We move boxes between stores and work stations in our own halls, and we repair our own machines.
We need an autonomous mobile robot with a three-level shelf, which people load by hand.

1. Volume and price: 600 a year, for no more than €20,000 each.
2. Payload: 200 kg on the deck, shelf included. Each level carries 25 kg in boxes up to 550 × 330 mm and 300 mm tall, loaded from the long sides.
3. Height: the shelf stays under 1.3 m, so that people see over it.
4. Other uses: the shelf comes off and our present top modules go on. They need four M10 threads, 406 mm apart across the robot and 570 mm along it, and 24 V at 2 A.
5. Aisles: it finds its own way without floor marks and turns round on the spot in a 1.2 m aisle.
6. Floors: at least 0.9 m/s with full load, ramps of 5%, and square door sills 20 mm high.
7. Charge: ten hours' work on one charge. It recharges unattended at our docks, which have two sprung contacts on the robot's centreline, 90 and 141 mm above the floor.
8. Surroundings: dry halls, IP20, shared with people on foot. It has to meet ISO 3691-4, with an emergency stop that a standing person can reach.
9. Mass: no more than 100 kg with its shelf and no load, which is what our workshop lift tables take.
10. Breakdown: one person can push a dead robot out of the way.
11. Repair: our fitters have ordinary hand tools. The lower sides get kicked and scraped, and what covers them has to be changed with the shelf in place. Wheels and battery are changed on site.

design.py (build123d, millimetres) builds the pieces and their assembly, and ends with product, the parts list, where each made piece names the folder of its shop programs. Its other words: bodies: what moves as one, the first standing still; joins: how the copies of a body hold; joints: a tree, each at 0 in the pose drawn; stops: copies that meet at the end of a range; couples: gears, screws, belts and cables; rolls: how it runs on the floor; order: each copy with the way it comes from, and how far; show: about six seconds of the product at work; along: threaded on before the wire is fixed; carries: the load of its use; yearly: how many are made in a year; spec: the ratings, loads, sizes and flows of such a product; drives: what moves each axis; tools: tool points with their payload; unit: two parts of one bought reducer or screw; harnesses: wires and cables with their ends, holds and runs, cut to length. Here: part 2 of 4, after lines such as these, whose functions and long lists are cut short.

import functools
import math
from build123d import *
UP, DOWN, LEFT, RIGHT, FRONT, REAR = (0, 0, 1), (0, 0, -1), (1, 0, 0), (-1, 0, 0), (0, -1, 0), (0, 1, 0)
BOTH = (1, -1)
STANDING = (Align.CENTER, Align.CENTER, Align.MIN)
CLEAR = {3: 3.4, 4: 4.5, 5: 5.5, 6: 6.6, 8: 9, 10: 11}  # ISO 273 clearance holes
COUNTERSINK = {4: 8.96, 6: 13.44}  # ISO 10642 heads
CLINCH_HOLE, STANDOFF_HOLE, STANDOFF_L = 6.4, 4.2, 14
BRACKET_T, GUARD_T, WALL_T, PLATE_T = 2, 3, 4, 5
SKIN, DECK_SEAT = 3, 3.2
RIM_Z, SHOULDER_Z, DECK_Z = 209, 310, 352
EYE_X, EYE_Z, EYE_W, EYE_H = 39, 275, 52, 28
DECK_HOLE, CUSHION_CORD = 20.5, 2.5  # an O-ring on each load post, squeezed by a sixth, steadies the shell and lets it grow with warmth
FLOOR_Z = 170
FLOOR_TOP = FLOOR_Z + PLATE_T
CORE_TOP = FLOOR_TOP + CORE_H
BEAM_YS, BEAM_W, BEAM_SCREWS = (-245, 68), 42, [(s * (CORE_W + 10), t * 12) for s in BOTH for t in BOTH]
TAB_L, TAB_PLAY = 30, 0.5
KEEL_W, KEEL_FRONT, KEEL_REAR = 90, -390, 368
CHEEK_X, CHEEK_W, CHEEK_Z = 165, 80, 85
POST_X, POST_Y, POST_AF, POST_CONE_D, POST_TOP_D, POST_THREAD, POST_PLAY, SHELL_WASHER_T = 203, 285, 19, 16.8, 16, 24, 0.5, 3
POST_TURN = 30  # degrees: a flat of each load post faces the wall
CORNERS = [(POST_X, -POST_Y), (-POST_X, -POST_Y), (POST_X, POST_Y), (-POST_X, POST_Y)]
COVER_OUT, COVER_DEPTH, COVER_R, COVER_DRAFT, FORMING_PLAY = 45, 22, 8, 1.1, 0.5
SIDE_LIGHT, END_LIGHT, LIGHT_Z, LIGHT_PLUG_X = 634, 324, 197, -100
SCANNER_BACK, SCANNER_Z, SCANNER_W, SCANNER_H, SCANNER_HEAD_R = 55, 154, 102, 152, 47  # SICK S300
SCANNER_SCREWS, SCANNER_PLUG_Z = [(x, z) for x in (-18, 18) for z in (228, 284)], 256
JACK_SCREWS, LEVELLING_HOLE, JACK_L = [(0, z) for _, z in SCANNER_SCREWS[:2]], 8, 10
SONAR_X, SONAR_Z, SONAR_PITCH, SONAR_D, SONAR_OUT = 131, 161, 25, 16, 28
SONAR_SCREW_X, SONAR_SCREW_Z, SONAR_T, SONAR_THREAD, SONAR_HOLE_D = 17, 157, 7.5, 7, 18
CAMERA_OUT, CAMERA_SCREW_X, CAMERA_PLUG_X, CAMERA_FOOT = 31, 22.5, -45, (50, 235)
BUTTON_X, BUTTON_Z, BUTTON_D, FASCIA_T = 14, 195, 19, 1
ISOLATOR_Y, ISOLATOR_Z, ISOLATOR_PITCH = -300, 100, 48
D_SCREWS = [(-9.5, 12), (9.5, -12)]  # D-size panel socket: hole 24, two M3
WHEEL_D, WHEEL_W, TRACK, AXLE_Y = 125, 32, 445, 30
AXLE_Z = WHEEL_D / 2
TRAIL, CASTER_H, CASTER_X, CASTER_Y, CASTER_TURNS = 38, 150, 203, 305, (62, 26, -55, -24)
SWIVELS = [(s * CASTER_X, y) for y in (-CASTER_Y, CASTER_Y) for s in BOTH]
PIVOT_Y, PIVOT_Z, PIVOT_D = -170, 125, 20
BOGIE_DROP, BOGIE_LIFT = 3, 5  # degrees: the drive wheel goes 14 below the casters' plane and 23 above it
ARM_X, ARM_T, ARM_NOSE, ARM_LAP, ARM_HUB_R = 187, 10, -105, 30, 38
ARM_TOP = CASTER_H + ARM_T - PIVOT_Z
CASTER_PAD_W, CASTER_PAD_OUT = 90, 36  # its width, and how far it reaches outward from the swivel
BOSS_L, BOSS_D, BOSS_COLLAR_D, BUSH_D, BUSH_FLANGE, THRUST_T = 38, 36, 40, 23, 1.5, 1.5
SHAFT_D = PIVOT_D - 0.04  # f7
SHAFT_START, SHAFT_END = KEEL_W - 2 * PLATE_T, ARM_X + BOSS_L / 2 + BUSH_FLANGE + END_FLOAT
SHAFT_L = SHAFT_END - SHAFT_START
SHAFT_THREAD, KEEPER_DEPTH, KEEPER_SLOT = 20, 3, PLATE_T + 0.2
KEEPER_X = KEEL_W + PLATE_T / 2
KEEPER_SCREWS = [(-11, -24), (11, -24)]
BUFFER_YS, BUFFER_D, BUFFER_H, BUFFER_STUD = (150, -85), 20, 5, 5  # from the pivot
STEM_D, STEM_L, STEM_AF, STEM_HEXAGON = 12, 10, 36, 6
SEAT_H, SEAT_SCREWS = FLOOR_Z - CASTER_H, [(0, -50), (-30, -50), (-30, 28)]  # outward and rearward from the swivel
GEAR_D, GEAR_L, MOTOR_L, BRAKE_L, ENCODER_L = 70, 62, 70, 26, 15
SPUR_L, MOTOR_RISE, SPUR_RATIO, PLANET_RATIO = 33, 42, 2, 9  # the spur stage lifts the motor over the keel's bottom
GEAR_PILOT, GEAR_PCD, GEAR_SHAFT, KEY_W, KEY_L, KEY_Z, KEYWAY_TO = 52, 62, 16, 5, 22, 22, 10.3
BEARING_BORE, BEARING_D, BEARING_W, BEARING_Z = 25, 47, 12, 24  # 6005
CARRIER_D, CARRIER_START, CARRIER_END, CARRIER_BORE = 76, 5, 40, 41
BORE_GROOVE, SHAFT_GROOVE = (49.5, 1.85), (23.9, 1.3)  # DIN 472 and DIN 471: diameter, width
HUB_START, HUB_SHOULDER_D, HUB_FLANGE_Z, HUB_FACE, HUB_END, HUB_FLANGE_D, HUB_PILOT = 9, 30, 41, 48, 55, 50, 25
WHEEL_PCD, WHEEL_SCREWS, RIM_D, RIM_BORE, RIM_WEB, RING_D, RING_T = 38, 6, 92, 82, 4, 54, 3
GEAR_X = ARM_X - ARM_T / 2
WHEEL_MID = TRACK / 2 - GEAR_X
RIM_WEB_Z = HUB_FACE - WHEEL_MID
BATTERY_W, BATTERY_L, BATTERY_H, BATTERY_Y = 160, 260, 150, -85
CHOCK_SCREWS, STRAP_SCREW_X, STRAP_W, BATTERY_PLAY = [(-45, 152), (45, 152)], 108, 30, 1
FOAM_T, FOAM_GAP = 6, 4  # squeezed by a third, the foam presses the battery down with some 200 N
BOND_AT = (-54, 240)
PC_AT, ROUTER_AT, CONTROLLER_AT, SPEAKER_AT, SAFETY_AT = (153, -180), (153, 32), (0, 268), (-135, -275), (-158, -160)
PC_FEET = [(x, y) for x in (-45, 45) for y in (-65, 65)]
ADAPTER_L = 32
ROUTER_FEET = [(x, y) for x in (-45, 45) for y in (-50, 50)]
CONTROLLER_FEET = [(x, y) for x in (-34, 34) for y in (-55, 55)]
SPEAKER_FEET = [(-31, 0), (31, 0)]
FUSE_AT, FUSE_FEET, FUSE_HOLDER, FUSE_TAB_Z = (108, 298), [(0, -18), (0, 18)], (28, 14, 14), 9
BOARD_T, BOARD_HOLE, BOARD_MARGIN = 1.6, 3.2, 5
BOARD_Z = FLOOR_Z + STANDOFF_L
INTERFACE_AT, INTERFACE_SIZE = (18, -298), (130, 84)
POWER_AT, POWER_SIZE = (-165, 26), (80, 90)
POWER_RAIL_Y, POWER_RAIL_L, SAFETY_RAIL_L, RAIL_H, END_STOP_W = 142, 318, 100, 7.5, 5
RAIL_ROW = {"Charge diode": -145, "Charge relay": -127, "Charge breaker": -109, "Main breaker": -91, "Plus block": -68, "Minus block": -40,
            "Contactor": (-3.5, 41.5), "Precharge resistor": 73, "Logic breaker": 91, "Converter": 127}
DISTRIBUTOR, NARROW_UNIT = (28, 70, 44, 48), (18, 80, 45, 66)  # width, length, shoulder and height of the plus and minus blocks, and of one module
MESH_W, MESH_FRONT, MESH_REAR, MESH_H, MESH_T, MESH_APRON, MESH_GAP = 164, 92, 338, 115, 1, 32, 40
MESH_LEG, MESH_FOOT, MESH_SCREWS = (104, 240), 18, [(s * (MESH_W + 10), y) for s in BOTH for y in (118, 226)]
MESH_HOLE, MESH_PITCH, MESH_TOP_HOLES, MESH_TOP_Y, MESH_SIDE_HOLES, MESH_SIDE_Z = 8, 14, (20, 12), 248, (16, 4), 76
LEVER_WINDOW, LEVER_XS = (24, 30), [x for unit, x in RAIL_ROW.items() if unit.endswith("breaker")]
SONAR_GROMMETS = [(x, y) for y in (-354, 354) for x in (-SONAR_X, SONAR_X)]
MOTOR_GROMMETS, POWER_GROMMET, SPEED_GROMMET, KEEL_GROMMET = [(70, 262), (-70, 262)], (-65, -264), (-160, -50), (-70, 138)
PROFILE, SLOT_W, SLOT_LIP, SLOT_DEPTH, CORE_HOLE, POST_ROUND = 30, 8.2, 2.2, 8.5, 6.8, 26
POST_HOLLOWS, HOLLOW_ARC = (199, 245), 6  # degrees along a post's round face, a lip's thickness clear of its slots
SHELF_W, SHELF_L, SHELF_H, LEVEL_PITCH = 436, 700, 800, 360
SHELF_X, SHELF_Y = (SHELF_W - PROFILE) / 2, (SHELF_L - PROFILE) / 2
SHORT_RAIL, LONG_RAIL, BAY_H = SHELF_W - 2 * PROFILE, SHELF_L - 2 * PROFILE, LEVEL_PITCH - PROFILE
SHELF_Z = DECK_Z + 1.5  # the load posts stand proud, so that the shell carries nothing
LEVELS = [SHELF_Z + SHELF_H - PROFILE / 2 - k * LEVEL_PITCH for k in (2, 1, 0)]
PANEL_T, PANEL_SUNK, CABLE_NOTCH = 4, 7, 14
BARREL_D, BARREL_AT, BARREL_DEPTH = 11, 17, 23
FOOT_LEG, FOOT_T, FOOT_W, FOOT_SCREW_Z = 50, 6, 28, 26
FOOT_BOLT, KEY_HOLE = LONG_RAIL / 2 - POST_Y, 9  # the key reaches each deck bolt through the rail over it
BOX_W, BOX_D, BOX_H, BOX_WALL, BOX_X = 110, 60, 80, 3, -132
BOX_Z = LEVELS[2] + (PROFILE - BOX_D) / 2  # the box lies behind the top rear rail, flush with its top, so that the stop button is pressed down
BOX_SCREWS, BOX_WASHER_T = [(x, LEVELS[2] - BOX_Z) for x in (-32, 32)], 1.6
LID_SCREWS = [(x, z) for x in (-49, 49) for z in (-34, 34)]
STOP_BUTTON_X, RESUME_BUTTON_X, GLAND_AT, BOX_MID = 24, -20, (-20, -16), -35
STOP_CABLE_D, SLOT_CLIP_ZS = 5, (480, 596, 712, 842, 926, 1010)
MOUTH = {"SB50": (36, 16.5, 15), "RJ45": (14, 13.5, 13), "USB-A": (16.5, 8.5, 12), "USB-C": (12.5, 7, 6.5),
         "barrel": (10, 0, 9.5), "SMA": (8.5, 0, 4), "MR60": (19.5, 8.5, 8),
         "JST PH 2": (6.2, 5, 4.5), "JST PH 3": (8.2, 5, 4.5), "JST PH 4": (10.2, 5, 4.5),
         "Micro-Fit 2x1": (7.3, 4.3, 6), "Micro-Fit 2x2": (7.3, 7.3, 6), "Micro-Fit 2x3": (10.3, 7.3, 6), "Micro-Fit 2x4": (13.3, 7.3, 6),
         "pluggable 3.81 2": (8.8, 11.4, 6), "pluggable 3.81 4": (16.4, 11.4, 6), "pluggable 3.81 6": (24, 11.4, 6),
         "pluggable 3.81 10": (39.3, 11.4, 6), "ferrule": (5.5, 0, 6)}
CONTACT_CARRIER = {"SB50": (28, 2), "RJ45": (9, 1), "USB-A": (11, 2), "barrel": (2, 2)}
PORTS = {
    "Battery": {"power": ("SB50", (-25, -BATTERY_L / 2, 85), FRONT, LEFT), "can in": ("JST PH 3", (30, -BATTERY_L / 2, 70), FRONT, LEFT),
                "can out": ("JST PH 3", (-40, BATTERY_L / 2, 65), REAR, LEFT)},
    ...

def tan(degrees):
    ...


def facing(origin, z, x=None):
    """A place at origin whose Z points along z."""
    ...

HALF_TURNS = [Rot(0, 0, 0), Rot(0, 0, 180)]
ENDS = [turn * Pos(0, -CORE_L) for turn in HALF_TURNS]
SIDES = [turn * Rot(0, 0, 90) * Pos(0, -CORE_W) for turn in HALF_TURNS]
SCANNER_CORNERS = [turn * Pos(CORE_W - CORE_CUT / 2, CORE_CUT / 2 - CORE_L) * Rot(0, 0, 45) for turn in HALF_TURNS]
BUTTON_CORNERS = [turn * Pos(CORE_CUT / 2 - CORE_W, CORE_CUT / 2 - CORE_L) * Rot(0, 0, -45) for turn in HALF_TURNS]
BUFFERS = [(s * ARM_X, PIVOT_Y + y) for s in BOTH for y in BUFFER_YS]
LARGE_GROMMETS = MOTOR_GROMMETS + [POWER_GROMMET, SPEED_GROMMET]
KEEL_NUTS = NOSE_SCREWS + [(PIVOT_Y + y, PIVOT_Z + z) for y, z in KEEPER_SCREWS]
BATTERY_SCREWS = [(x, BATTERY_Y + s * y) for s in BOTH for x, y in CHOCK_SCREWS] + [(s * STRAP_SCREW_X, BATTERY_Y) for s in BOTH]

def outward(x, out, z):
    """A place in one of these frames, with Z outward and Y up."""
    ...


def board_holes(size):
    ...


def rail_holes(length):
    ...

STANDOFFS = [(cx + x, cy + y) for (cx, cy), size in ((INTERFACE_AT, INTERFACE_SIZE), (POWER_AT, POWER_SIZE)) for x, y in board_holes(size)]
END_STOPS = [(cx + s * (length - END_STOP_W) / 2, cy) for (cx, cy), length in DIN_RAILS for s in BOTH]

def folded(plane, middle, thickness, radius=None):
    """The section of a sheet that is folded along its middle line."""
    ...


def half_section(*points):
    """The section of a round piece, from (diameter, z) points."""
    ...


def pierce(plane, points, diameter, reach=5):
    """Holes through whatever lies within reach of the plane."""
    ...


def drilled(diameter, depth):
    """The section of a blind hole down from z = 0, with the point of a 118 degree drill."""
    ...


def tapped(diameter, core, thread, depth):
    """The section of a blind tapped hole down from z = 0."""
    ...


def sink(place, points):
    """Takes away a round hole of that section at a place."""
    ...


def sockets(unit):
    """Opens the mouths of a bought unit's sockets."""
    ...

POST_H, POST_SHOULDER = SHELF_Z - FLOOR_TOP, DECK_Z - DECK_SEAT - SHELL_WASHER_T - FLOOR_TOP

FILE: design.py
def make_mesh_cover():  # screens the contactors, converter and motor controller
    x, top, low, middle = MESH_W - MESH_T / 2, MESH_H - MESH_T / 2, MESH_T / 2, (MESH_FRONT + MESH_REAR) / 2
    half, relief = (MESH_REAR - MESH_FRONT) / 2, 3 * MESH_T
    hat = [(-x - MESH_FOOT, low), (-x, low), (-x, top), (x, top), (x, low), (x + MESH_FOOT, low)]
    with BuildPart() as cover:
        extrude(folded(Plane.XZ, [(-x, MESH_GAP), *hat[2:4], (x, MESH_GAP)], MESH_T), half - relief, both=True)
        extrude(folded(Plane.XZ.offset(middle - MESH_LEG[0]), hat, MESH_T), MESH_LEG[1] - MESH_LEG[0], REAR)
        aprons = [(low - half, MESH_H - MESH_APRON), (low - half, top), (half - low, top), (half - low, MESH_H - MESH_APRON)]
        extrude(folded(Plane.YZ, aprons, MESH_T), MESH_W - relief, both=True)
        with Locations((0, MESH_TOP_Y - middle, top)), GridLocations(MESH_PITCH, MESH_PITCH, *MESH_TOP_HOLES):
            Cylinder(MESH_HOLE / 2, 2 * MESH_T, mode=Mode.SUBTRACT)
        with Locations(*[(at, POWER_RAIL_Y - middle, top) for at in LEVER_XS]):  # the breakers are reset with the cover on
            Box(*LEVER_WINDOW, 2 * MESH_T, mode=Mode.SUBTRACT)
        with Locations(*[facing((s * x, 0, MESH_SIDE_Z), LEFT, REAR) for s in BOTH]):
            with GridLocations(MESH_PITCH, MESH_PITCH, *MESH_SIDE_HOLES):
                Cylinder(MESH_HOLE / 2, 2 * MESH_T, mode=Mode.SUBTRACT)
        pierce(Plane.XY, [(at, y - middle) for at, y in MESH_SCREWS], CLEAR[4])
    return cover.part


def bare_board(size):
    with BuildPart() as board:
        with BuildSketch():
            Rectangle(*size)
            with Locations(*board_holes(size)):
                Circle(BOARD_HOLE / 2, mode=Mode.SUBTRACT)
        extrude(amount=BOARD_T)
    return board.part


def make_interface_board():
    return bare_board(INTERFACE_SIZE)


def make_power_board():
    return bare_board(POWER_SIZE)


# ---------------------------------------------------------------- bogies and drive wheels

ARM_AXLE = (AXLE_Y - PIVOT_Y, AXLE_Z - PIVOT_Z)
GEAR_HOLES = [(at.position.X, at.position.Y) for at in PolarLocations(GEAR_PCD / 2, 4, 45).locations]


def make_bogie_arm():
    """Seen from the robot's left: the pivot at the origin, the caster toward -X."""
    x, y = ARM_AXLE
    ridge, heel = (FLOOR_Z - BUFFER_H - PIVOT_Z - ARM_TOP) / tan(BOGIE_LIFT), BUFFER_YS[0] + BUFFER_D  # the back meets its buffer flat
    with BuildPart() as arm:
        with BuildSketch() as outline:
            Polygon((ARM_NOSE, ARM_TOP), (ARM_NOSE, 10), (ARM_NOSE + ARM_LAP, 10), (-15, -45), (130, -60), (x - 22, y - ARM_HUB_R), (x + ARM_HUB_R, y - ARM_HUB_R),
                    (x + ARM_HUB_R, -25), (heel, ARM_TOP - (heel - ridge) * tan(BOGIE_LIFT)), (ridge, ARM_TOP), align=None)
            fillet([v for v in outline.vertices() if v.X > ARM_NOSE + 1 and v.Y < 11], ARM_HUB_R)
            Circle(BOSS_D / 2 + 0.1, mode=Mode.SUBTRACT)
            with Locations(ARM_AXLE):
                Circle(GEAR_PILOT / 2, mode=Mode.SUBTRACT)
                with Locations(*GEAR_HOLES):
                    Circle(CLEAR[5] / 2, mode=Mode.SUBTRACT)
        extrude(amount=ARM_T / 2, both=True)
    return arm.part


def make_caster_pad():  # widest between the stem and the arm's nose, where a sill's blow bends it
    slot_x, slot_y = ARM_X - CASTER_X, PIVOT_Y + ARM_NOSE + CASTER_Y
    outer, inner, front, rear = CASTER_PAD_OUT, CASTER_PAD_OUT - CASTER_PAD_W, -STEM_AF / 2, slot_y + ARM_LAP
    with BuildPart() as pad:
        with BuildSketch() as outline:
            Polygon((8, front), (outer, 0), (outer, rear - 15), (8, rear), (-36, rear), (inner, rear - 15), (inner, 5), (-14, front), align=None)
            fillet(outline.vertices(), 18)
            with Locations((slot_x, slot_y)):
                Rectangle(ARM_T + TAB_PLAY, 40, align=(Align.CENTER, Align.MIN), mode=Mode.SUBTRACT)
            Circle(STEM_D / 2, mode=Mode.SUBTRACT)
        extrude(amount=ARM_T / 2, both=True)
    return pad.part


BOSS_PROFILE = [(BOSS_D - 2, BOSS_L / 2), (BOSS_D, BOSS_L / 2 - 1), (BOSS_D, -ARM_T / 2), (BOSS_COLLAR_D, -ARM_T / 2), (BOSS_COLLAR_D, -BOSS_L / 2)]


def make_pivot_boss():  # reamed H7 after welding
    with BuildPart() as boss:
        revolve(half_section(*BOSS_PROFILE, (BUSH_D, -BOSS_L / 2), (BUSH_D, BOSS_L / 2)), Axis.Z)
        chamfer(boss.edges().filter_by(GeomType.CIRCLE).group_by(SortBy.RADIUS)[0], 0.5)
    return boss.part


M8_HOLE = (8, 6.8, SHAFT_THREAD, SHAFT_THREAD + 4)


def make_pivot_shaft():  # one for each bogie, through its cheek and the keel's near wall
    with BuildPart() as shaft:
        Cylinder(SHAFT_D / 2, SHAFT_L, align=STANDING)
        chamfer(shaft.edges().filter_by(GeomType.CIRCLE), 1)
        sink(Pos(0, 0, SHAFT_L), tapped(*M8_HOLE))
        with Locations((0, -PIVOT_D / 2, KEEPER_X - SHAFT_START)):
            Box(PIVOT_D, 2 * KEEPER_DEPTH, KEEPER_SLOT, mode=Mode.SUBTRACT)
    return shaft.part


def make_shaft_keeper():  # axle holder after DIN 15058
    with BuildPart() as keeper:
        with BuildSketch():
            with Locations((0, KEEPER_DEPTH - PIVOT_D / 2)):
                RectangleRounded(40, 26, 2, align=(Align.CENTER, Align.MAX))
            with Locations(*KEEPER_SCREWS):
                Circle(CLEAR[5] / 2, mode=Mode.SUBTRACT)
        extrude(amount=PLATE_T / 2, both=True)
    return keeper.part


BEARING_END = BEARING_Z + BEARING_W
CARRIER_PILOT = [(GEAR_PILOT - 1.04, CARRIER_START), (GEAR_PILOT - 0.04, CARRIER_START + 0.5), (GEAR_PILOT - 0.04, ARM_T), (CARRIER_D, ARM_T)]
CARRIER_SEAT = [(BEARING_D + 1, CARRIER_END), (BEARING_D, CARRIER_END - 0.5), (BEARING_D, BEARING_Z), (CARRIER_BORE, BEARING_Z), (CARRIER_BORE, CARRIER_START)]


def make_bearing_carrier():  # 47 H7 seat
    groove, width = BORE_GROOVE
    with BuildPart() as carrier:
        revolve(half_section(*CARRIER_PILOT, (CARRIER_D, CARRIER_END - 0.5), (CARRIER_D - 1, CARRIER_END), *CARRIER_SEAT), Axis.Z)
        with Locations((0, 0, BEARING_END)):
            Cylinder(groove / 2, width, align=STANDING, mode=Mode.SUBTRACT)
        with Locations(*GEAR_HOLES):
            Hole(CLEAR[5] / 2)
    return carrier.part


JOURNAL_D = BEARING_BORE + 0.01  # k5
HUB_JOURNAL = [(JOURNAL_D - 1, HUB_START), (JOURNAL_D, HUB_START + 1), (JOURNAL_D, BEARING_END), (HUB_SHOULDER_D, BEARING_END),
               (HUB_SHOULDER_D, HUB_FLANGE_Z), (HUB_FLANGE_D, HUB_FLANGE_Z)]
HUB_SPIGOT = [(HUB_PILOT - 1.04, HUB_END), (HUB_PILOT - 0.04, HUB_END - 0.5), (HUB_PILOT - 0.04, HUB_FACE), (HUB_FLANGE_D, HUB_FACE)]


def make_wheel_hub():  # keyway to DIN 6885
    groove, width = SHAFT_GROOVE
    with BuildPart() as hub:
        revolve(half_section(*HUB_JOURNAL, *HUB_SPIGOT[::-1], (GEAR_SHAFT, HUB_END), (GEAR_SHAFT, HUB_START + 0.5), (GEAR_SHAFT + 1, HUB_START)), Axis.Z)
        revolve(half_section((groove, BEARING_Z), (groove, BEARING_Z - width), (HUB_SHOULDER_D, BEARING_Z - width), (HUB_SHOULDER_D, BEARING_Z)),
                Axis.Z, mode=Mode.SUBTRACT)
        Box(KEYWAY_TO, KEY_W, HUB_END, align=(Align.MIN, Align.CENTER, Align.MIN), mode=Mode.SUBTRACT)
        with Locations((0, 0, HUB_FACE)), PolarLocations(WHEEL_PCD / 2, WHEEL_SCREWS):
            Hole(5 / 2)
    return hub.part


def make_wheel_rim():
    half, outer = WHEEL_W / 2, RIM_WEB_Z + RIM_WEB
    with BuildPart() as rim:
        revolve(half_section((RIM_D, -half), (RIM_D, half), (RIM_BORE, half), (RIM_BORE, outer), (HUB_PILOT, outer), (HUB_PILOT, RIM_WEB_Z + 0.5),
                             (HUB_PILOT + 1, RIM_WEB_Z), (RIM_BORE, RIM_WEB_Z), (RIM_BORE, -half)), Axis.Z)
        with PolarLocations(WHEEL_PCD / 2, WHEEL_SCREWS):
            Hole(CLEAR[5] / 2)
    return rim.part


def tyre(bore, edge):
    with BuildPart() as tread:
        Cylinder(WHEEL_D / 2, WHEEL_W)
        fillet(tread.edges().filter_by(GeomType.CIRCLE), edge)
        Hole(bore / 2)
    return tread.part


def make_wheel_tread():
    return tyre(RIM_D, 6)


def make_wheel_ring():
    with BuildPart() as ring:
        with BuildSketch():
            Circle(RING_D / 2)
            Circle(HUB_PILOT / 2 + 0.2, mode=Mode.SUBTRACT)
            with PolarLocations(WHEEL_PCD / 2, WHEEL_SCREWS):
                Circle(CLEAR[5] / 2, mode=Mode.SUBTRACT)
        extrude(amount=RING_T)
    return ring.part


# ---------------------------------------------------------------- shelf

def profile_section(slots, rounded=False):
    """Slots are open toward these angles from +X; behind the closed faces they are hollows."""
    face = PROFILE / 2
    lip, root = face - SLOT_LIP, face - SLOT_DEPTH
    with BuildSketch() as section:
        Rectangle(PROFILE, PROFILE)
        corners = section.vertices().sort_by(Axis((0, 0, 0), (1, 1, 0)))
        fillet(corners[1:], 2)
        fillet(section.vertices().sort_by_distance(corners[0])[0], POST_ROUND if rounded else 2)
        Circle(CORE_HOLE / 2, mode=Mode.SUBTRACT)
        for angle in slots if rounded else (0, 90, 180, 270):
            Polygon((root, -4.5), (10.2, -8.2), (lip, -8.2), (lip, 8.2), (10.2, 8.2), (root, 4.5), align=None, rotation=angle, mode=Mode.SUBTRACT)
        with Locations(*[Rot(0, 0, angle) * Pos(face, 0) for angle in slots]):
            Rectangle(2 * SLOT_LIP + 1, SLOT_W, mode=Mode.SUBTRACT)
        if rounded:
            for start in POST_HOLLOWS:
                SlotArc(CenterArc((POST_ROUND - face, POST_ROUND - face), POST_ROUND - 5, start, HOLLOW_ARC), 5, mode=Mode.SUBTRACT)
    return section.sketch


def make_shelf_post():
    with BuildPart() as post:
        extrude(profile_section((0, 90), rounded=True), SHELF_H)
    return post.part


# A rail lies along Z, with +X toward the plate and +Y up: length, open slots, side of the connectors' holes
RAILS = {"base": (LONG_RAIL, (0,), 270), "long": (LONG_RAIL, (0,), 270),
         "cross": (SHORT_RAIL, (0,), 270), "sill": (SHORT_RAIL, (0, 90), 270), "head": (SHORT_RAIL, (0, 270), 180),
         "rear": (SHORT_RAIL, (0, 180), 270)}  # its outer slot carries the stop box


def rail_ends(kind):
    """A place on each end face: Z into the rail, X toward the mouth of the connector's hole."""
    length, _, side = RAILS[kind]
    return [Rot(0, 0, side) * Rot(turn, 0, 0) * Pos(0, 0, -length / 2) for turn in (0, 180)]


def barrel_mouths(kind):
    return [end * facing((PROFILE / 2, 0, BARREL_AT), LEFT) for end in rail_ends(kind)]


def rail(kind):
    length, slots, _ = RAILS[kind]
    with BuildPart() as bar:
        extrude(profile_section(slots), length / 2, both=True)
        for mouth in barrel_mouths(kind):
            sink(mouth, drilled(BARREL_D, BARREL_DEPTH))
    return bar.part


def make_base_rail():
    with BuildPart() as bar:
        add(rail("base"))
        pierce(Plane.XZ, [(0, s * POST_Y) for s in BOTH], KEY_HOLE, PROFILE)
    return bar.part


def make_long_rail():
    return rail("long")


def make_cross_rail():
    return rail("cross")


def make_sill_rail():
    return rail("sill")


def make_head_rail():
    return rail("head")


def make_rear_rail():
    return rail("rear")


def infill(width, length, cable_notch=False):
    """The outline of a sheet that reaches into the slots round an opening."""
    with BuildSketch() as outline:
        Rectangle(width + 2 * PANEL_SUNK, length - 2)
        Rectangle(width - 2, length + 2 * PANEL_SUNK)
        if cable_notch:
            with Locations((-width / 2, length / 2)):
                RectangleRounded(2 * CABLE_NOTCH, 2 * CABLE_NOTCH, 5, mode=Mode.SUBTRACT)
        fillet([v for v in outline.vertices() if abs(abs(v.X) - width / 2 + 1) + abs(abs(v.Y) - length / 2 + 1) < 0.1], 3.5)
    return outline.sketch


def make_shelf_plate():
    with BuildPart() as plate:
        extrude(infill(SHORT_RAIL, LONG_RAIL, cable_notch=True), PANEL_T / 2, both=True)
    return plate.part


def make_shelf_panel():
    with BuildPart() as panel:
        extrude(infill(SHORT_RAIL, BAY_H), PANEL_T / 2, both=True)
    return panel.part


def make_shelf_foot():
    """Sawn from 50 x 50 x 6 steel angle, heel at the origin; the base rail lies on its top. A quarter of 200 kg bends it with 102 MPa."""
    with BuildPart() as foot:
        with BuildSketch(Plane.YZ):
            Rectangle(FOOT_LEG, FOOT_T, align=Align.MIN)
            Rectangle(FOOT_T, FOOT_LEG, align=Align.MIN)
        extrude(amount=FOOT_W / 2, both=True)
        pierce(Plane.XY, [(0, FOOT_BOLT)], CLEAR[10], FOOT_T)
        pierce(Plane.XZ, [(0, FOOT_SCREW_Z)], CLEAR[8], FOOT_T)
    return foot.part


# ---------------------------------------------------------------- standard parts

CAP_HEAD = {3: (5.5, 2.5), 4: (7, 3), 5: (8.5, 4), 6: (10, 5), 8: (13, 6)}  # ISO 4762: head, key
BUTTON_HEAD = {3: (5.7, 2), 4: (7.6, 2.5), 5: (9.5, 3), 6: (10.5, 4), 8: (14, 5), 10: (17.5, 6)}  # ISO 7380: head, key


@functools.cache
def make_screw(standard, size, length):
    head, key = (CAP_HEAD if standard == "ISO4762" else BUTTON_HEAD)[size]
    height = size if standard == "ISO4762" else 0.55 * size
    with BuildPart() as screw:
        with BuildSketch(Plane.XZ):
            with BuildLine():
                rim = (head / 2, 0.9 * height if standard == "ISO4762" else 0.15 * height)
                crown = (0.45 * head if standard == "ISO4762" else 0.22 * head, height)
                Polyline(crown, (0, height), (0, -length), (0.4 * size, -length), (size / 2, 0.1 * size - length), (size / 2, 0), (head / 2, 0), rim)
                RadiusArc(crown, rim, 0.6 * head)
            make_face()
        revolve(axis=Axis.Z)
        with BuildSketch(Plane.XY.offset(height)):
            RegularPolygon(key / 2, 6, major_radius=False)
        extrude(amount=-0.55 * height, mode=Mode.SUBTRACT)
    return screw.part


def make_sunk_screw(size, length):  # ISO 10642
    head, tip = COUNTERSINK[size], 0.1 * size
    with BuildPart() as screw:
        revolve(half_section((0, 0), (head, 0), (size, (size - head) / 2), (size, tip - length), (size - 2 * tip, -length), (0, -length)), Axis.Z)
        with BuildSketch():
            RegularPolygon(BUTTON_HEAD[size][1] / 2, 6, major_radius=False)
        extrude(amount=-0.4 * size, mode=Mode.SUBTRACT)
    return screw.part


def make_jack_screw():  # ISO 4026 M5
    with BuildPart() as screw:
        revolve(half_section((0, 0), (5, 0), (5, 0.6 - JACK_L), (3.8, -JACK_L), (0, -JACK_L)), Axis.Z)
        with BuildSketch():
            RegularPolygon(2.5 / 2, 6, major_radius=False)
        extrude(amount=-3, mode=Mode.SUBTRACT)
    return screw.part


def round_part(*points):
    with BuildPart() as part:
        revolve(half_section(*points), Axis.Z)
    return part.part


def make_ring(bore, outside, thickness):
    return round_part((bore, 0), (outside, 0), (outside, thickness), (bore, thickness))


def make_nut(bore, flats, thickness):
    with BuildPart() as nut:
        with BuildSketch():
            RegularPolygon(flats / 2, 6, major_radius=False)
            Circle(bore / 2, mode=Mode.SUBTRACT)
        extrude(amount=thickness)
    return nut.part


def make_circlip(bore, outside, thickness):
    with BuildPart() as clip:
        revolve(half_section((bore, 0), (outside, 0), (outside, thickness), (bore, thickness)), Axis.Z, 335)
    return clip.part


def make_clinch_nut():
    return round_part((5, -0.9), (CLINCH_HOLE, -0.9), (CLINCH_HOLE, 0), (8.7, 0), (8.7, 2), (5, 2))


def make_pivot_bush():
    return round_part((PIVOT_D, BUSH_FLANGE), (30, BUSH_FLANGE), (30, 0), (BUSH_D + 0.04, 0), (BUSH_D + 0.04, -14.5), (BUSH_D - 0.6, -15), (PIVOT_D, -15))


def make_buffer():
    return round_part((0, -BUFFER_H), (BUFFER_D, -BUFFER_H), (BUFFER_D, 0), (BUFFER_STUD, 0), (BUFFER_STUD, PLATE_T), (0, PLATE_T))


def make_cushion_ring():
    with BuildPart() as ring:
        Torus((POST_TOP_D + CUSHION_CORD) / 2, CUSHION_CORD / 2)
    return ring.part


def make_grommet(hole):
    bore, lip = hole - 4, round(1.1 * hole)
    return round_part((bore, -1.5), (lip, -1.5), (lip, 0), (hole, 0), (hole, PLATE_T), (lip, PLATE_T), (lip, PLATE_T + 1.5), (bore, PLATE_T + 1.5))


def key_outline():
    with BuildSketch(Plane.YZ.offset(GEAR_SHAFT / 2 - 3)) as outline:
        with Locations((0, KEY_Z)):
            SlotOverall(KEY_L, KEY_W, rotation=90)
    return outline.sketch


def make_key():
    with BuildPart() as key:
        extrude(key_outline(), KEY_W)
    return key.part


def make_din_rail(length):  # EN 60715, 35 x 7.5
    with BuildPart() as bar:
        extrude(folded(Plane.YZ, [(-17.5, 7), (-13, 7), (-13, 0.5), (13, 0.5), (13, 7), (17.5, 7)], 1), length / 2, both=True)
        pierce(Plane.XY, rail_holes(length), CLEAR[4])
    return bar.part


def make_foam_pad():
    with BuildPart() as pad:
        Box(BATTERY_W - 20, STRAP_W, FOAM_T, align=STANDING)
    return pad.part


def make_tie_mount():
    """The bundle lies along X over its bridge."""
    with BuildPart() as mount:
        Box(19, 19, 1.5, align=STANDING)
        Box(10, 7, 5, align=STANDING)
        with Locations((0, 0, 1.5)):
            Box(5.5, 7, 2, align=STANDING, mode=Mode.SUBTRACT)
    return mount.part


# ---------------------------------------------------------------- gearmotor: z = 0 at its flange, the shaft along +Z

MOTOR_END = -GEAR_L - MOTOR_L
BRAKE_END = MOTOR_END - BRAKE_L
SPUR_FRONT, SPUR_BACK, PINION_D = -15, 4 - SPUR_L, 2 * MOTOR_RISE / (SPUR_RATIO + 1)


def make_gearbox():
    """The spur case, and behind it the planetary stage on the motor's axis, toward +X."""
    with BuildPart() as case:
        with BuildSketch(), Locations((MOTOR_RISE / 2, 0)):
            SlotCenterToCenter(MOTOR_RISE, GEAR_D)
        extrude(amount=-SPUR_L)
        revolve(half_section((0, 4), (GEAR_PILOT - 1, 4), (GEAR_PILOT - 0.04, 3.5), (GEAR_PILOT - 0.04, 0), (0, 0)), Axis.Z)
        with Locations((MOTOR_RISE, 0, -GEAR_L)):
            Cylinder(GEAR_D / 2 - 1, GEAR_L - SPUR_L, align=STANDING)
        with BuildSketch(Plane.XY.offset(SPUR_FRONT + 0.1)), Locations((MOTOR_RISE / 2, 0)):
            SlotCenterToCenter(MOTOR_RISE, GEAR_D - 9)
        extrude(amount=SPUR_BACK - SPUR_FRONT - 0.2, mode=Mode.SUBTRACT)
        sink(Pos(MOTOR_RISE, 0), [(0, SPUR_BACK), (14.1, SPUR_BACK), (14.1, -SPUR_L - 3), (50, -SPUR_L - 3), (50, -GEAR_L), (0, -GEAR_L)])
        pierce(Plane.XY, [(0, 0)], 20.1, -SPUR_FRONT)
        pierce(Plane.XY, GEAR_HOLES, 5, 13)
    return case.part


def make_gear_output():
    """The spur wheel on its keyed shaft."""
    shaft, wheel = GEAR_SHAFT - 0.02, SPUR_RATIO * PINION_D - 0.2
    with BuildPart() as output:
        revolve(half_section((0, 36), (shaft - 1, 36), (shaft, 35.5), (shaft, 5), (20, 5), (20, SPUR_FRONT), (wheel, SPUR_FRONT), (wheel, SPUR_BACK), (0, SPUR_BACK)), Axis.Z)
        extrude(key_outline(), KEY_W, mode=Mode.SUBTRACT)
    return output.part


def make_gear_pinion():
    """The planet carrier with the spur stage's pinion."""
    front, back = -SPUR_L - 3.1, 6 - GEAR_L
    return round_part((0, SPUR_FRONT), (PINION_D - 0.2, SPUR_FRONT), (PINION_D - 0.2, SPUR_BACK), (14, SPUR_BACK), (14, front), (48, front), (48, back),
                      (11, back), (11, -43), (0, -43))


def glands(unit, flats, length):
    """The glands that seal a motor part's leads and take their pull."""
    for _, mouth, out, row in PORTS[unit].values():
        nose = Plane(facing(mouth, out, row))
        with BuildSketch(nose.offset(-3)) as nut:
            RegularPolygon(flats / 2, 6, major_radius=False)
        extrude(nut.sketch, 3 - length)
        with Locations(nose.offset(-3)):
            Cone(flats / 2 - 0.5, flats / 2 - 1.5, 3, align=STANDING)


def make_motor_stator():
    with BuildPart() as stator:
        revolve(half_section((10.1, -GEAR_L), (GEAR_D - 2, -GEAR_L), (GEAR_D, -GEAR_L - 1), (GEAR_D, MOTOR_END + 2), (GEAR_D - 4, MOTOR_END), (10.1, MOTOR_END),
                             (10.1, MOTOR_END + 9), (37, MOTOR_END + 9), (37, -GEAR_L - 9), (10.1, -GEAR_L - 9)), Axis.Z)
        glands("Motor stator", 14, 13)
    return stator.part


def make_motor_rotor():
    front, back = -GEAR_L - 9.1, MOTOR_END + 9.1
    return round_part((0, -44), (10, -44), (10, front), (14, front), (14, front - 4), (36, front - 4), (36, back + 4), (14, back + 4), (14, back), (10, back),
                      (10, BRAKE_END - 10), (0, BRAKE_END - 10))


def make_brake():
    with BuildPart() as brake:
        revolve(half_section((48, MOTOR_END), (56, MOTOR_END), (56, BRAKE_END + 1), (54, BRAKE_END), (12, BRAKE_END), (12, MOTOR_END - 5), (48, MOTOR_END - 5)), Axis.Z)
        glands("Brake", 9, 10)
    return brake.part


def make_encoder():
    end = BRAKE_END - ENCODER_L
    with BuildPart() as encoder:
        revolve(half_section((34, BRAKE_END), (42, BRAKE_END), (42, end + 2), (38, end), (0, end), (0, end + 3), (34, end + 3)), Axis.Z)
        glands("Encoder", 9, 11)
    return encoder.part


# ---------------------------------------------------------------- caster: swivel on Z, the ground at z = 0, the wheel trailing toward -Y

FORK_TOP = CASTER_H - STEM_HEXAGON
CASTER_AXLE = facing((0, -TRAIL, AXLE_Z), LEFT)
CASTER_CORE_D = 106


def make_caster_stem():
    top = CASTER_H + STEM_L
    with BuildPart() as stem:
        revolve(half_section((0, top), (STEM_D - 1, top), (STEM_D, top - 0.5), (STEM_D, CASTER_H), (20, CASTER_H), (20, FORK_TOP - 6),
                             (26, FORK_TOP - 6), (26, FORK_TOP - 12), (0, FORK_TOP - 12)), Axis.Z)
        with BuildSketch(Plane.XY.offset(CASTER_H)):
            RegularPolygon(STEM_AF / 2, 6, major_radius=False)
        extrude(amount=FORK_TOP + 0.05 - CASTER_H)
    return stem.part


def make_caster_fork():
    rows = [(FORK_TOP, 0, 42, 42, 20), (116, -5, 47, 52, 18), (88, -22, 48, 54, 10), (52, -41, 44, 28, 4)]  # z, y, width, length, radius
    gap = WHEEL_W / 2 + 0.5
    with BuildPart() as fork:
        for z, y, width, length, radius in rows:
            with BuildSketch(Plane.XY.offset(z)), Locations((0, y)):
                RectangleRounded(width, length, radius)
        loft()
        with BuildSketch(Plane(CASTER_AXLE * Location(Plane.XZ))):  # domed thread guards
            with BuildLine():
                for s in BOTH:
                    TangentArc((0, s * (gap + 6)), (51, s * (gap + 1)), tangent=(1, 0))
                Line((51, gap + 1), (51, -gap - 1))
                Line((0, gap + 6), (0, -gap - 6))
            make_face()
        revolve(axis=Axis(CASTER_AXLE))
        sink(CASTER_AXLE, [(12, -gap), (WHEEL_D + 5, -gap), (WHEEL_D + 5, gap), (12, gap)])
        sink(Pos(0, 0, FORK_TOP), [(0, 0), (20.1, 0), (20.1, -5.95), (26.1, -5.95), (26.1, -12.1), (0, -12.1)])
    return fork.part


def make_caster_wheel():
    half = [(12.1, WHEEL_W / 2 + 0.4), (28, WHEEL_W / 2 + 0.4), (32, 4), (92, 4), (96, WHEEL_W / 2 - 0.5), (CASTER_CORE_D, WHEEL_W / 2 - 0.5)]
    return round_part(*half, *[(d, -z) for d, z in half[::-1]])


def make_caster_tyre():
    return tyre(CASTER_CORE_D, 8)


# ---------------------------------------------------------------- sensors, lights, buttons and sockets

def make_scanner():
    """Head down, looking toward -Y; the scan plane is 36 above its origin."""
    head = 2 * SCANNER_HEAD_R
    with BuildPart() as scanner:
        with BuildSketch(Plane.XY.offset(56)) as plan:
            Polygon((-SCANNER_W / 2, SCANNER_BACK), (-SCANNER_W / 2, 20), (-45, 0), (45, 0), (SCANNER_W / 2, 20), (SCANNER_W / 2, SCANNER_BACK), align=None)
            Circle(45)
            fillet(plan.vertices().group_by(Axis.Y)[-1], 8)
        extrude(amount=SCANNER_H - 56)
        chamfer(scanner.faces().sort_by(Axis.Z)[-1].edges(), 3)
        revolve(half_section((0, 0), (head - 3, 0), (head, 1.5), (head, 18), (head - 4, 19), (72, 50), (80, 52), (80, 56), (0, 56)), Axis.Z)
        with Locations((0, SCANNER_BACK, 6)):
            Box(44, 30, 50, align=(Align.CENTER, Align.MAX, Align.MIN))
        with Locations(facing((0, SCANNER_BACK, SCANNER_PLUG_Z - SCANNER_Z), REAR)):
            Cylinder(9, 12, align=STANDING)
        pierce(Plane.XZ.offset(-SCANNER_BACK), [(x, z - SCANNER_Z) for x, z in SCANNER_SCREWS], 5, 12)
    return scanner.part


def make_depth_camera():
    with BuildPart() as camera:
        with BuildSketch():
            SlotOverall(130, 20)
        extrude(amount=10)
        fillet(camera.faces().sort_by(Axis.Z)[-1].edges(), 2)
        pierce(Plane.XY.offset(10), [(s * x, 0) for s in BOTH for x in (28, 49)], 10, 1)
        pierce(Plane.XY, [(s * CAMERA_SCREW_X, 0) for s in BOTH], 3, 6)
        sockets("Depth camera")
    return camera.part


def make_sonar():
    drop = SONAR_SCREW_Z - SONAR_Z
    with BuildPart() as sonar:
        Box(46, 18, SONAR_T, align=STANDING)
        with GridLocations(SONAR_PITCH, 0, 2, 1):
            Cylinder(SONAR_D / 2 - 1.5, COVER_OUT - SONAR_OUT - 1, align=STANDING)
        with Locations((0, drop, 0)):
            Box(12, 7, 6)
        pierce(Plane.XY, [(s * SONAR_SCREW_X, drop) for s in BOTH], 3, SONAR_THREAD)
        sockets("Sonar")
    return sonar.part


def make_light_strip(unit, length):
    with BuildPart() as strip:
        Box(length - 14, 10, 0.8, align=STANDING)
        with GridLocations(33, 0, int(length // 33), 1):
            Box(5, 5, 2.2, align=STANDING)
        with Locations((LIGHT_PLUG_X, 0, -7)):
            Box(10, 7, 7, align=STANDING)
        sockets(unit)
    return strip.part


def make_push_button():
    with BuildPart() as button:
        revolve(half_section((0, 3), (15, 3), (15, 1.5), (16, 1.5), (16, 2.5), (20, 2.5), (22, 1), (22, 0), (BUTTON_D, 0), (BUTTON_D, -14), (17, -14), (17, -28), (0, -28)), Axis.Z)
        sockets("Push button")
    return button.part


def make_charge_socket():
    return round_part((0, -8), (15, -8), (15, 4), (19, 4), (19, 2), (23, 2), (23, 0), (BUTTON_D, 0), (BUTTON_D, -14), (15, -14), (15, -20), (0, -20))


def make_release_switch():
    with BuildPart() as switch:
        revolve(half_section((0, 2.5), (20, 2.5), (22, 1), (22, 0), (BUTTON_D, 0), (BUTTON_D, -14), (17, -14), (17, -20), (0, -20)), Axis.Z)
        with BuildSketch():
            SlotOverall(17, 5, rotation=90)
        extrude(amount=12)
    return switch.part


def make_serial_adapter():  # its tongue is a USB-A plug, which spreads the socket's springs by 0.1
    width, height, depth = MOUTH["USB-A"]
    with BuildPart() as adapter:
        with BuildSketch():
            RectangleRounded(18, 10, 3)
        extrude(amount=ADAPTER_L)
        with BuildSketch():
            Rectangle(width, height + 0.1)
            Rectangle(*CONTACT_CARRIER["USB-A"], mode=Mode.SUBTRACT)
        extrude(amount=1 - depth)
    return adapter.part


def make_deck_socket(network=False):  # D-size flange
    with BuildPart() as socket:
        with BuildSketch():
            RectangleRounded(26, 31, 3.5)
        extrude(amount=2)
        revolve(half_section((0, 3), (22, 3), (22, 0), (23.6, 0), (23.6, -18), (18, -24), (0, -24)), Axis.Z)
        pierce(Plane.XY.offset(1), D_SCREWS, 3.2, 1)
        if network:
            with Locations((0, 0, -27)):
                Box(15, 18, 18)
            Box(14, 13.5, 22, mode=Mode.SUBTRACT)
            sockets("Network socket")
        else:
            Cylinder(9.5, 24, mode=Mode.SUBTRACT)
    return socket.part


def make_stop_plug():
    """An angled XLR plug; its cable leaves along +X."""
    with BuildPart() as plug:
        revolve(half_section((0, -11), (18, -11), (19, -10), (19, 3), (21, 3), (21, 31), (17, 34), (0, 34)), Axis.Z)
        for x, z, radius in ((0, 23, 10), (14, 21, 9.5), (30, 15, 5)):
            with BuildSketch(Plane.YZ.offset(x)), Locations((0, z)):
                Circle(radius)
        loft()
    return plug.part


def make_aerial_socket():  # SMA bulkhead socket, 1/4-36
    with BuildPart() as socket:
        revolve(half_section((0, 10), (6.35, 10), (6.35, -5), (4, -5), (4, -14), (0, -14)), Axis.Z)
        with BuildSketch(Plane.XY.offset(-GUARD_T)):
            RegularPolygon(4.75, 6, major_radius=False)
        extrude(amount=-3)
    return socket.part

def make_aerial():
    with BuildPart() as aerial:
        revolve(half_section((6.35, 4), (10, 4), (10, 15), (8, 17), (8, 38), (6, 41), (0, 41), (0, 10), (6.35, 10)), Axis.Z)
        with Locations(Pos(0, 0, 35) * Rot(0, 0, -14) * Rot(0, -80, 0)):
            Cone(3.8, 3.2, 100, align=STANDING)
    return aerial.part


def make_isolator():
    with BuildPart() as switch:
        with Locations((0, 0, -42)):
            Box(22, 60, 42, align=STANDING)
        with BuildSketch(Plane.YZ):
            Polygon((-14, 0), (14, 0), (14, 9), (0, 6), (-14, 6), align=None)
        extrude(amount=9, both=True)
        pierce(Plane.XY, [(0, s * ISOLATOR_PITCH / 2) for s in BOTH], 4, 8)
        sockets("Isolator")
    return switch.part


# ---------------------------------------------------------------- battery and control gear

def make_battery():
    with BuildPart() as battery:
        Box(BATTERY_W, BATTERY_L, BATTERY_H, align=STANDING)
        fillet(battery.edges(), 5)
        extrude(folded(Plane.XZ.offset(-50), [(-45, BATTERY_H), (-35, BATTERY_H + 12), (35, BATTERY_H + 12), (45, BATTERY_H)], 3), 10, both=True)
        sockets("Battery")
    return battery.part


FOOT_PLATE_T = 2


def cased_unit(unit, size, radius, feet, vents):
    """A case on its mounting plate, with a row of cooling slots in each side."""
    width, length, height = size
    with BuildPart() as case:
        with BuildSketch():
            RectangleRounded(width, length, radius)
        extrude(amount=height)
        fillet(case.faces().sort_by(Axis.Z)[-1].edges(), 2)
        with BuildSketch():
            RectangleRounded(2 * feet[-1][0] + 12, 2 * feet[-1][1] + 12, 4)
        extrude(amount=FOOT_PLATE_T)
        with Locations((0, 0, height / 2)), GridLocations(width, 7, 2, vents):
            Box(4, 3, height / 2, mode=Mode.SUBTRACT)
        pierce(Plane.XY, feet, CLEAR[4])
        sockets(unit)
    return case.part


def make_computer():
    return cased_unit("Computer", (112, 116, 52), 12, PC_FEET, 10)


def make_router():
    return cased_unit("Router", (112, 88, 30), 6, ROUTER_FEET, 8)


def make_motor_controller():
    return cased_unit("Motor controller", (82, 98, 28), 4, CONTROLLER_FEET, 11)


def make_loudspeaker():
    with BuildPart() as speaker:
        with BuildSketch():
            SlotOverall(74, 14)
        extrude(amount=FOOT_PLATE_T)
        revolve(half_section((0, 0), (50, 0), (50, 5), (32, 13), (32, 22), (0, 22)), Axis.Z)
        revolve(half_section((0, 0), (44, 0), (16, 8), (0, 5)), Axis.Z, mode=Mode.SUBTRACT)
        pierce(Plane.XY, SPEAKER_FEET, CLEAR[4])
        sockets("Loudspeaker")
    return speaker.part


def make_release_fuse():
    """A blade fuse to ISO 8820-3 in its holder, which has a 6.3 x 0.8 tab at each end."""
    length, width, height = FUSE_HOLDER
    with BuildPart() as holder:
        with BuildSketch():
            SlotCenterToCenter(2 * FUSE_FEET[-1][1], width, rotation=90)
        extrude(amount=FOOT_PLATE_T)
        with BuildSketch():
            RectangleRounded(length, width, 2)
        extrude(amount=height)
        with Locations((0, 0, height)):
            Box(19.1, 5.1, 8, align=STANDING)
        with Locations((0, 0, FUSE_TAB_Z)):
            Box(length + 16, 6.3, 0.8)
        pierce(Plane.XY, FUSE_FEET, CLEAR[4])
    return holder.part


def rail_unit(unit, width, length, shoulder, height, lever=False, modules=1):
    """A device that snaps on a 35 mm rail; z = 0 on top of the rail."""
    with BuildPart() as device:
        with BuildSketch(Plane.YZ):
            half = [(17.5, 0), (17.5, -1), (17, -1), (18.5, -4), (length / 2, -4), (length / 2, shoulder), (22, shoulder), (22, height)]
            Polygon(*half, *[(-y, z) for y, z in half[::-1]], align=None)
        extrude(amount=width / 2 - 0.2, both=True)
        if lever:
            with Locations(Pos(0, 0, height) * Rot(30, 0, 0)):
                Box(width - 6, 6, 20)
        if modules > 1:
            with Locations((0, 0, height)), GridLocations(width / modules, 0, modules - 1, 1):
                Box(1, length, 2 * (height - shoulder) + 2, mode=Mode.SUBTRACT)
        clamps = {(x, math.copysign(abs(y) - 7, y)) for kind, (x, y, _), _, _ in PORTS[unit].values() if kind == "ferrule"}
        if clamps:
            pierce(Plane.XY.offset(shoulder), sorted(clamps), 6, 3)
        sockets(unit)
    return device.part


def make_breaker(unit):
    return rail_unit(unit, *NARROW_UNIT, lever=True)


# ---------------------------------------------------------------- shelf fittings

def make_connector_anchor():  # its M6 end goes into a nut in the post's slot
    return round_part((0, 1 - SLOT_DEPTH), (5, 1 - SLOT_DEPTH), (6, 1.5 - SLOT_DEPTH), (6, 2), (6.6, 2), (6.6, BARREL_AT + 7), (5.6, BARREL_AT + 8), (0, BARREL_AT + 8))


def make_connector_barrel():
    with BuildPart() as barrel:
        with BuildSketch(Plane.YZ.offset(PROFILE / 2 - 2)), Locations((0, BARREL_AT)):
            Circle(BARREL_D / 2)
        extrude(amount=4.5 - BARREL_DEPTH)
        with BuildSketch(Plane.YZ.offset(PROFILE / 2 - 2)), Locations((0, BARREL_AT)):
            RegularPolygon(2.5, 6, major_radius=False)
        extrude(amount=-5, mode=Mode.SUBTRACT)
        Cylinder(3.3, 2 * BARREL_AT, align=STANDING, mode=Mode.SUBTRACT)
    return barrel.part


def make_slot_nut(size):
    """z = 0 behind the lips, Y along the slot."""
    with BuildPart() as nut:
        with BuildSketch(Plane.XZ):
            half = [(4, -5.5), (7, -2.5), (7, 0), (3.9, 0), (3.9, 1.6)]
            Polygon(*half, *[(-x, z) for x, z in half[::-1]], align=None)
        extrude(amount=9, both=True)
        chamfer(nut.edges().filter_by(Axis.Y, reverse=True), 0.6)
        Hole(size / 2)
    return nut.part


def make_edge_strip(opening):
    """Takes a 4 mm sheet in an 8 mm slot: along Z, open toward +X, x = 0 at the profile's face."""
    with BuildPart() as strip:
        with BuildSketch():
            Rectangle(SLOT_DEPTH, SLOT_W, align=(Align.MAX, Align.CENTER))
            Rectangle(PANEL_SUNK, PANEL_T - 0.8, align=(Align.MAX, Align.CENTER), mode=Mode.SUBTRACT)
        extrude(amount=opening / 2 - CABLE_NOTCH - 10, both=True)
    return strip.part


def make_post_cap():  # its three barbs stand 0.4 over the hole when free, and are drawn as squeezed
    with BuildPart() as cap:
        with BuildSketch() as outline:
            Rectangle(PROFILE, PROFILE)
            corners = outline.vertices().sort_by(Axis((0, 0, 0), (1, 1, 0)))
            fillet(corners[1:], 2)
            fillet(outline.vertices().sort_by_distance(corners[0])[0], POST_ROUND)
        extrude(amount=3)
        chamfer(cap.faces().sort_by(Axis.Z)[-1].edges(), 1)
        barbs = [corner for z in (-2.5, -5, -7.5) for corner in ((CORE_HOLE - 1, z), (CORE_HOLE + 0.06, z), (CORE_HOLE + 0.06, z - 1.5))]
        revolve(half_section((0, 0), (CORE_HOLE - 1, 0), *barbs, (CORE_HOLE - 1, -10), (0, -10)), Axis.Z)
    return cap.part


def make_slot_clip():
    """Holds a cable in a slot: the cable along Z, x = 0 at the profile's face."""
    with BuildPart() as clip:
        with BuildSketch():
            Rectangle(6, SLOT_W, align=(Align.MAX, Align.CENTER))
            Circle(SLOT_W / 2)
            Polygon((-6, -SLOT_W / 2), (-SLOT_LIP, -SLOT_W / 2 - 0.4), (-SLOT_LIP, SLOT_W / 2 + 0.4), (-6, SLOT_W / 2), align=None)
            Circle(STOP_CABLE_D / 2, mode=Mode.SUBTRACT)
            Rectangle(SLOT_W, 2.5, align=(Align.MIN, Align.CENTER), mode=Mode.SUBTRACT)
        extrude(amount=5, both=True)
    return clip.part


BOX_MOUTH = outward(0, BOX_D / 2 - BOX_WALL, -BOX_H / 2)


def make_stop_box():
    """Screwed to the rail by its face at z = 0; the buttons' wall, toward +Y, faces up on the shelf, and the lid closes it from below."""
    with BuildPart() as box:
        with BuildSketch(Plane(BOX_MOUTH)):
            RectangleRounded(BOX_W, BOX_H, 2)
        extrude(amount=BOX_WALL - BOX_D)
        with BuildSketch(Plane(BOX_MOUTH)):
            Rectangle(BOX_W - 2 * BOX_WALL, BOX_H - 2 * BOX_WALL)
            with Locations(*LID_SCREWS):
                Rectangle(7, 7, mode=Mode.SUBTRACT)
        extrude(amount=2 * BOX_WALL - BOX_D, mode=Mode.SUBTRACT)
        pierce(Plane(BOX_MOUTH), LID_SCREWS, 3, 10)
        pierce(Plane.XY.offset(-BOX_H), BOX_SCREWS, 8)  # for the driver
        pierce(Plane.XY, BOX_SCREWS, CLEAR[6])
        pierce(Plane.XZ.offset(-BOX_D / 2), [(STOP_BUTTON_X, BOX_MID)], 22.4)
        pierce(Plane.XZ.offset(-BOX_D / 2), [(RESUME_BUTTON_X, BOX_MID)], BUTTON_D + 0.4)
        pierce(Plane.XY, [GLAND_AT], 12.3)  # under the rail
    return box.part


def make_stop_box_lid():
    with BuildPart() as lid:
        with BuildSketch():
            RectangleRounded(BOX_W, BOX_H, 2)
        extrude(amount=BOX_WALL)
        pierce(Plane.XY, LID_SCREWS, CLEAR[3])
    return lid.part


def make_stop_button():  # 22 mm mushroom button
    with BuildPart() as button:
        revolve(half_section((0, 30), (24, 29), (38, 25), (40, 19), (22, 15), (22, 9), (29, 8), (29, 0), (22, 0), (22, -16), (0, -16)), Axis.Z)
        with Locations((0, 0, -42)):
            Box(15, 15, 26, align=STANDING)
    return button.part


def make_gland():
    with BuildPart() as gland:
        revolve(half_section((0, -8), (12, -8), (12, 5.5), (16.7, 5.5), (16.7, 16), (12, 22), (0, 22)), Axis.Z)
        with BuildSketch():
            RegularPolygon(7.5, 6, major_radius=False)
        extrude(amount=3.5)
        Hole(STOP_CABLE_D / 2)
    return gland.part


# ---------------------------------------------------------------- where each copy stands; left before right, front before rear

def on_floor(points, z=FLOOR_TOP, way=UP):
    return [facing((x, y, z), way, LEFT) for x, y in points]


def along_axle(z):
    return [at * Pos(0, 0, z) for at in DRIVES]


def on_pivot(x):
    return [facing((s * x, PIVOT_Y, PIVOT_Z), (s, 0, 0), (0, s, 0)) for s in BOTH]


def rail_at(x, y, level):
    inward = -Vector(x, y).normalized()
    return facing((x, y, LEVELS[level]), inward.cross(Vector(UP)), inward)


DRIVES = [facing((s * GEAR_X, AXLE_Y, AXLE_Z), (s, 0, 0), UP) for s in BOTH]
MOTORS = [facing((s * GEAR_X, AXLE_Y, AXLE_Z + MOTOR_RISE), (s, 0, 0), REAR) for s in BOTH]  # the drive leads leave rearward
CASTERS = [Pos(x, y) * Rot(0, 0, turn) for (x, y), turn in zip(SWIVELS, CASTER_TURNS)]
BUTTONS = [at * outward(x, FASCIA_T, BUTTON_Z) for at in BUTTON_CORNERS for x in (-BUTTON_X, BUTTON_X)]
SOCKET_Z = DECK_Z - DECK_SEAT
STOP_BOX = facing((BOX_X, SHELF_L / 2, BOX_Z), FRONT, LEFT)
STOP_BUTTON, RESUME_BUTTON = (STOP_BOX * facing((x, BOX_D / 2, BOX_MID), REAR, RIGHT) for x in (STOP_BUTTON_X, RESUME_BUTTON_X))
FEET = [Pos(x, math.copysign(LONG_RAIL / 2, y), SHELF_Z) * Rot(0, 0, 180 * (y > 0)) for x, y in CORNERS]
PANELS = [(-SHELF_Y, LEVELS[2] - LEVEL_PITCH / 2), (SHELF_Y, LEVELS[1] - LEVEL_PITCH / 2)]
# The rails of each level: left, right, front, rear
RAIL_SPOTS = [(SHELF_X, 0), (-SHELF_X, 0), (0, -SHELF_Y), (0, SHELF_Y)]
LEVEL_RAILS = [("base", "base", "cross", "sill"), ("long", "long", "sill", "head"), ("long", "long", "head", "rear")]
RAIL_PLACES = [(kind, rail_at(*spot, level)) for level, kinds in enumerate(LEVEL_RAILS) for kind, spot in zip(kinds, RAIL_SPOTS)]
CONNECTORS = [at * end for kind, at in RAIL_PLACES for end in rail_ends(kind)]

AT = {
    "Floor": [Pos(0, 0, FLOOR_Z)],
    "Keel": [Pos(0, 0, 0)],
    "Cheek": [facing((s * KEEL_W, PIVOT_Y, PIVOT_Z), UP, (s, 0, 0)) for s in BOTH],
    "End wall": [turn * Pos(0, 0, FLOOR_TOP) for turn in HALF_TURNS],
    "Side wall": [at * Pos(0, 0, FLOOR_TOP) for at in SIDES],
    "Corner plate": [facing((x, y, CORE_TOP + PLATE_T / 2), (0, 0, x * y), (x, 0, 0)) for x, y in CORNERS],
    "Cross beam": on_floor([(0, y) for y in BEAM_YS], CORE_TOP),
    "Floor nut": on_floor(BATTERY_SCREWS + [BOND_AT], FLOOR_Z, DOWN),
    "Bond washer": on_floor([BOND_AT]),
    "Keel nut": [facing((s * (KEEL_W - PLATE_T), y, z), (-s, 0, 0)) for s in BOTH for y, z in KEEL_NUTS],
    "Standoff": on_floor(STANDOFFS, FLOOR_Z),
    "Small grommet": on_floor(SONAR_GROMMETS, FLOOR_Z),
    "Large grommet": on_floor(LARGE_GROMMETS, FLOOR_Z) + [facing((-KEEL_W, *KEEL_GROMMET), LEFT)],
    "Load post": [at * Rot(0, 0, POST_TURN) for at in on_floor(CORNERS)],
    "Shell washer": on_floor(CORNERS, FLOOR_TOP + POST_SHOULDER),
    "Post screw": on_floor(CORNERS, FLOOR_Z, DOWN),
    "Caster seat": [facing((s * CASTER_X, CASTER_Y, CASTER_H + SEAT_H / 2), (0, 0, s), (s, 0, 0)) for s in BOTH],
    "Buffer": on_floor(BUFFERS, FLOOR_Z),
    "Pivot shaft": on_pivot(SHAFT_START),
    "Shaft keeper": on_pivot(KEEPER_X),
    "Thrust washer": on_pivot(CHEEK_X),
    "End washer": on_pivot(SHAFT_END),
    "Bogie arm": [facing((s * ARM_X, PIVOT_Y, PIVOT_Z), LEFT, REAR) for s in BOTH],
    "Pivot boss": on_pivot(ARM_X),
    "Caster pad": [facing((s * CASTER_X, -CASTER_Y, CASTER_H + ARM_T / 2), (0, 0, s), (s, 0, 0)) for s in BOTH],
    "Pivot bush": [at * Rot(turn, 0, 0) * Pos(0, 0, BOSS_L / 2) for at in on_pivot(ARM_X) for turn in (0, 180)],
    **dict.fromkeys(("Gearbox", "Gear output", "Key", "Bearing carrier", "Wheel hub"), DRIVES),
    **dict.fromkeys(("Gear pinion", "Motor stator", "Motor rotor", "Brake", "Encoder"), MOTORS),
    "Brake disc": [at * Pos(0, 0, MOTOR_END - 4.7) for at in MOTORS],
    "Encoder disc": [at * Pos(0, 0, BRAKE_END - 8) for at in MOTORS],
    **dict.fromkeys(("Bearing inner ring", "Bearing outer ring"), along_axle(BEARING_Z)),
    "Bore circlip": along_axle(BEARING_END),
    "Hub circlip": along_axle(BEARING_Z - 1.2),
    **dict.fromkeys(("Wheel rim", "Wheel tread"), along_axle(WHEEL_MID)),
    "Wheel ring": along_axle(HUB_FACE + RIM_WEB),
    **dict.fromkeys(("Caster stem", "Caster fork"), CASTERS),
    **dict.fromkeys(("Caster wheel", "Caster tyre"), [at * CASTER_AXLE for at in CASTERS]),
    **dict.fromkeys(("Battery", "Battery strap"), on_floor([(0, BATTERY_Y)])),
    "Battery chock": [Pos(0, BATTERY_Y, FLOOR_TOP) * turn for turn in HALF_TURNS],
    "Foam pad": [Pos(0, BATTERY_Y, FLOOR_TOP + BATTERY_H + FOAM_GAP - FOAM_T)],
    "Isolator": [facing((PLATE_T - KEEL_W, ISOLATOR_Y, ISOLATOR_Z), RIGHT, FRONT)],
    "Power rail": on_floor([(0, POWER_RAIL_Y)]),
    **{unit: on_floor([(x, POWER_RAIL_Y) for x in (xs if isinstance(xs, tuple) else [xs])], FLOOR_TOP + RAIL_H) for unit, xs in RAIL_ROW.items()},
    "Motor controller": on_floor([CONTROLLER_AT]),
    "Mesh cover": on_floor([(0, (MESH_FRONT + MESH_REAR) / 2)]),
    "Safety rail": on_floor([SAFETY_AT]),
    "Safety controller": on_floor([SAFETY_AT], FLOOR_TOP + RAIL_H),
    "End stop": on_floor(END_STOPS, FLOOR_TOP + RAIL_H),
    "Computer": on_floor([PC_AT]),
    "Serial adapter": [Pos(*PC_AT, FLOOR_TOP) * facing(*PORTS["Computer"][f"scanner{k}"][1:]) for k in (1, 2)],
    "Router": on_floor([ROUTER_AT]),
    "Loudspeaker": on_floor([SPEAKER_AT]),
    "Release fuse": on_floor([FUSE_AT]),
    "Interface board": on_floor([INTERFACE_AT], BOARD_Z),
    "Power board": on_floor([POWER_AT], BOARD_Z),
    "Scanner bracket": [at * Pos(0, 0, SCANNER_Z) for at in SCANNER_CORNERS],
    "Scanner": [at * Pos(0, -GUARD_T - SCANNER_BACK, SCANNER_Z) for at in SCANNER_CORNERS],
    "Scanner washer": [at * facing((x, WALL_T, z), REAR) for at in SCANNER_CORNERS for x, z in SCANNER_SCREWS],
    "Jack screw": [at * facing((x, JACK_L, z), REAR) for at in SCANNER_CORNERS for x, z in JACK_SCREWS],
    "Jack nut": [at * facing((x, WALL_T, z), REAR) for at in SCANNER_CORNERS for x, z in JACK_SCREWS],
    "Camera bracket": [ENDS[0] * Pos(0, 0, EYE_Z)],
    "Depth camera": [ENDS[0] * outward(0, CAMERA_OUT, EYE_Z)],
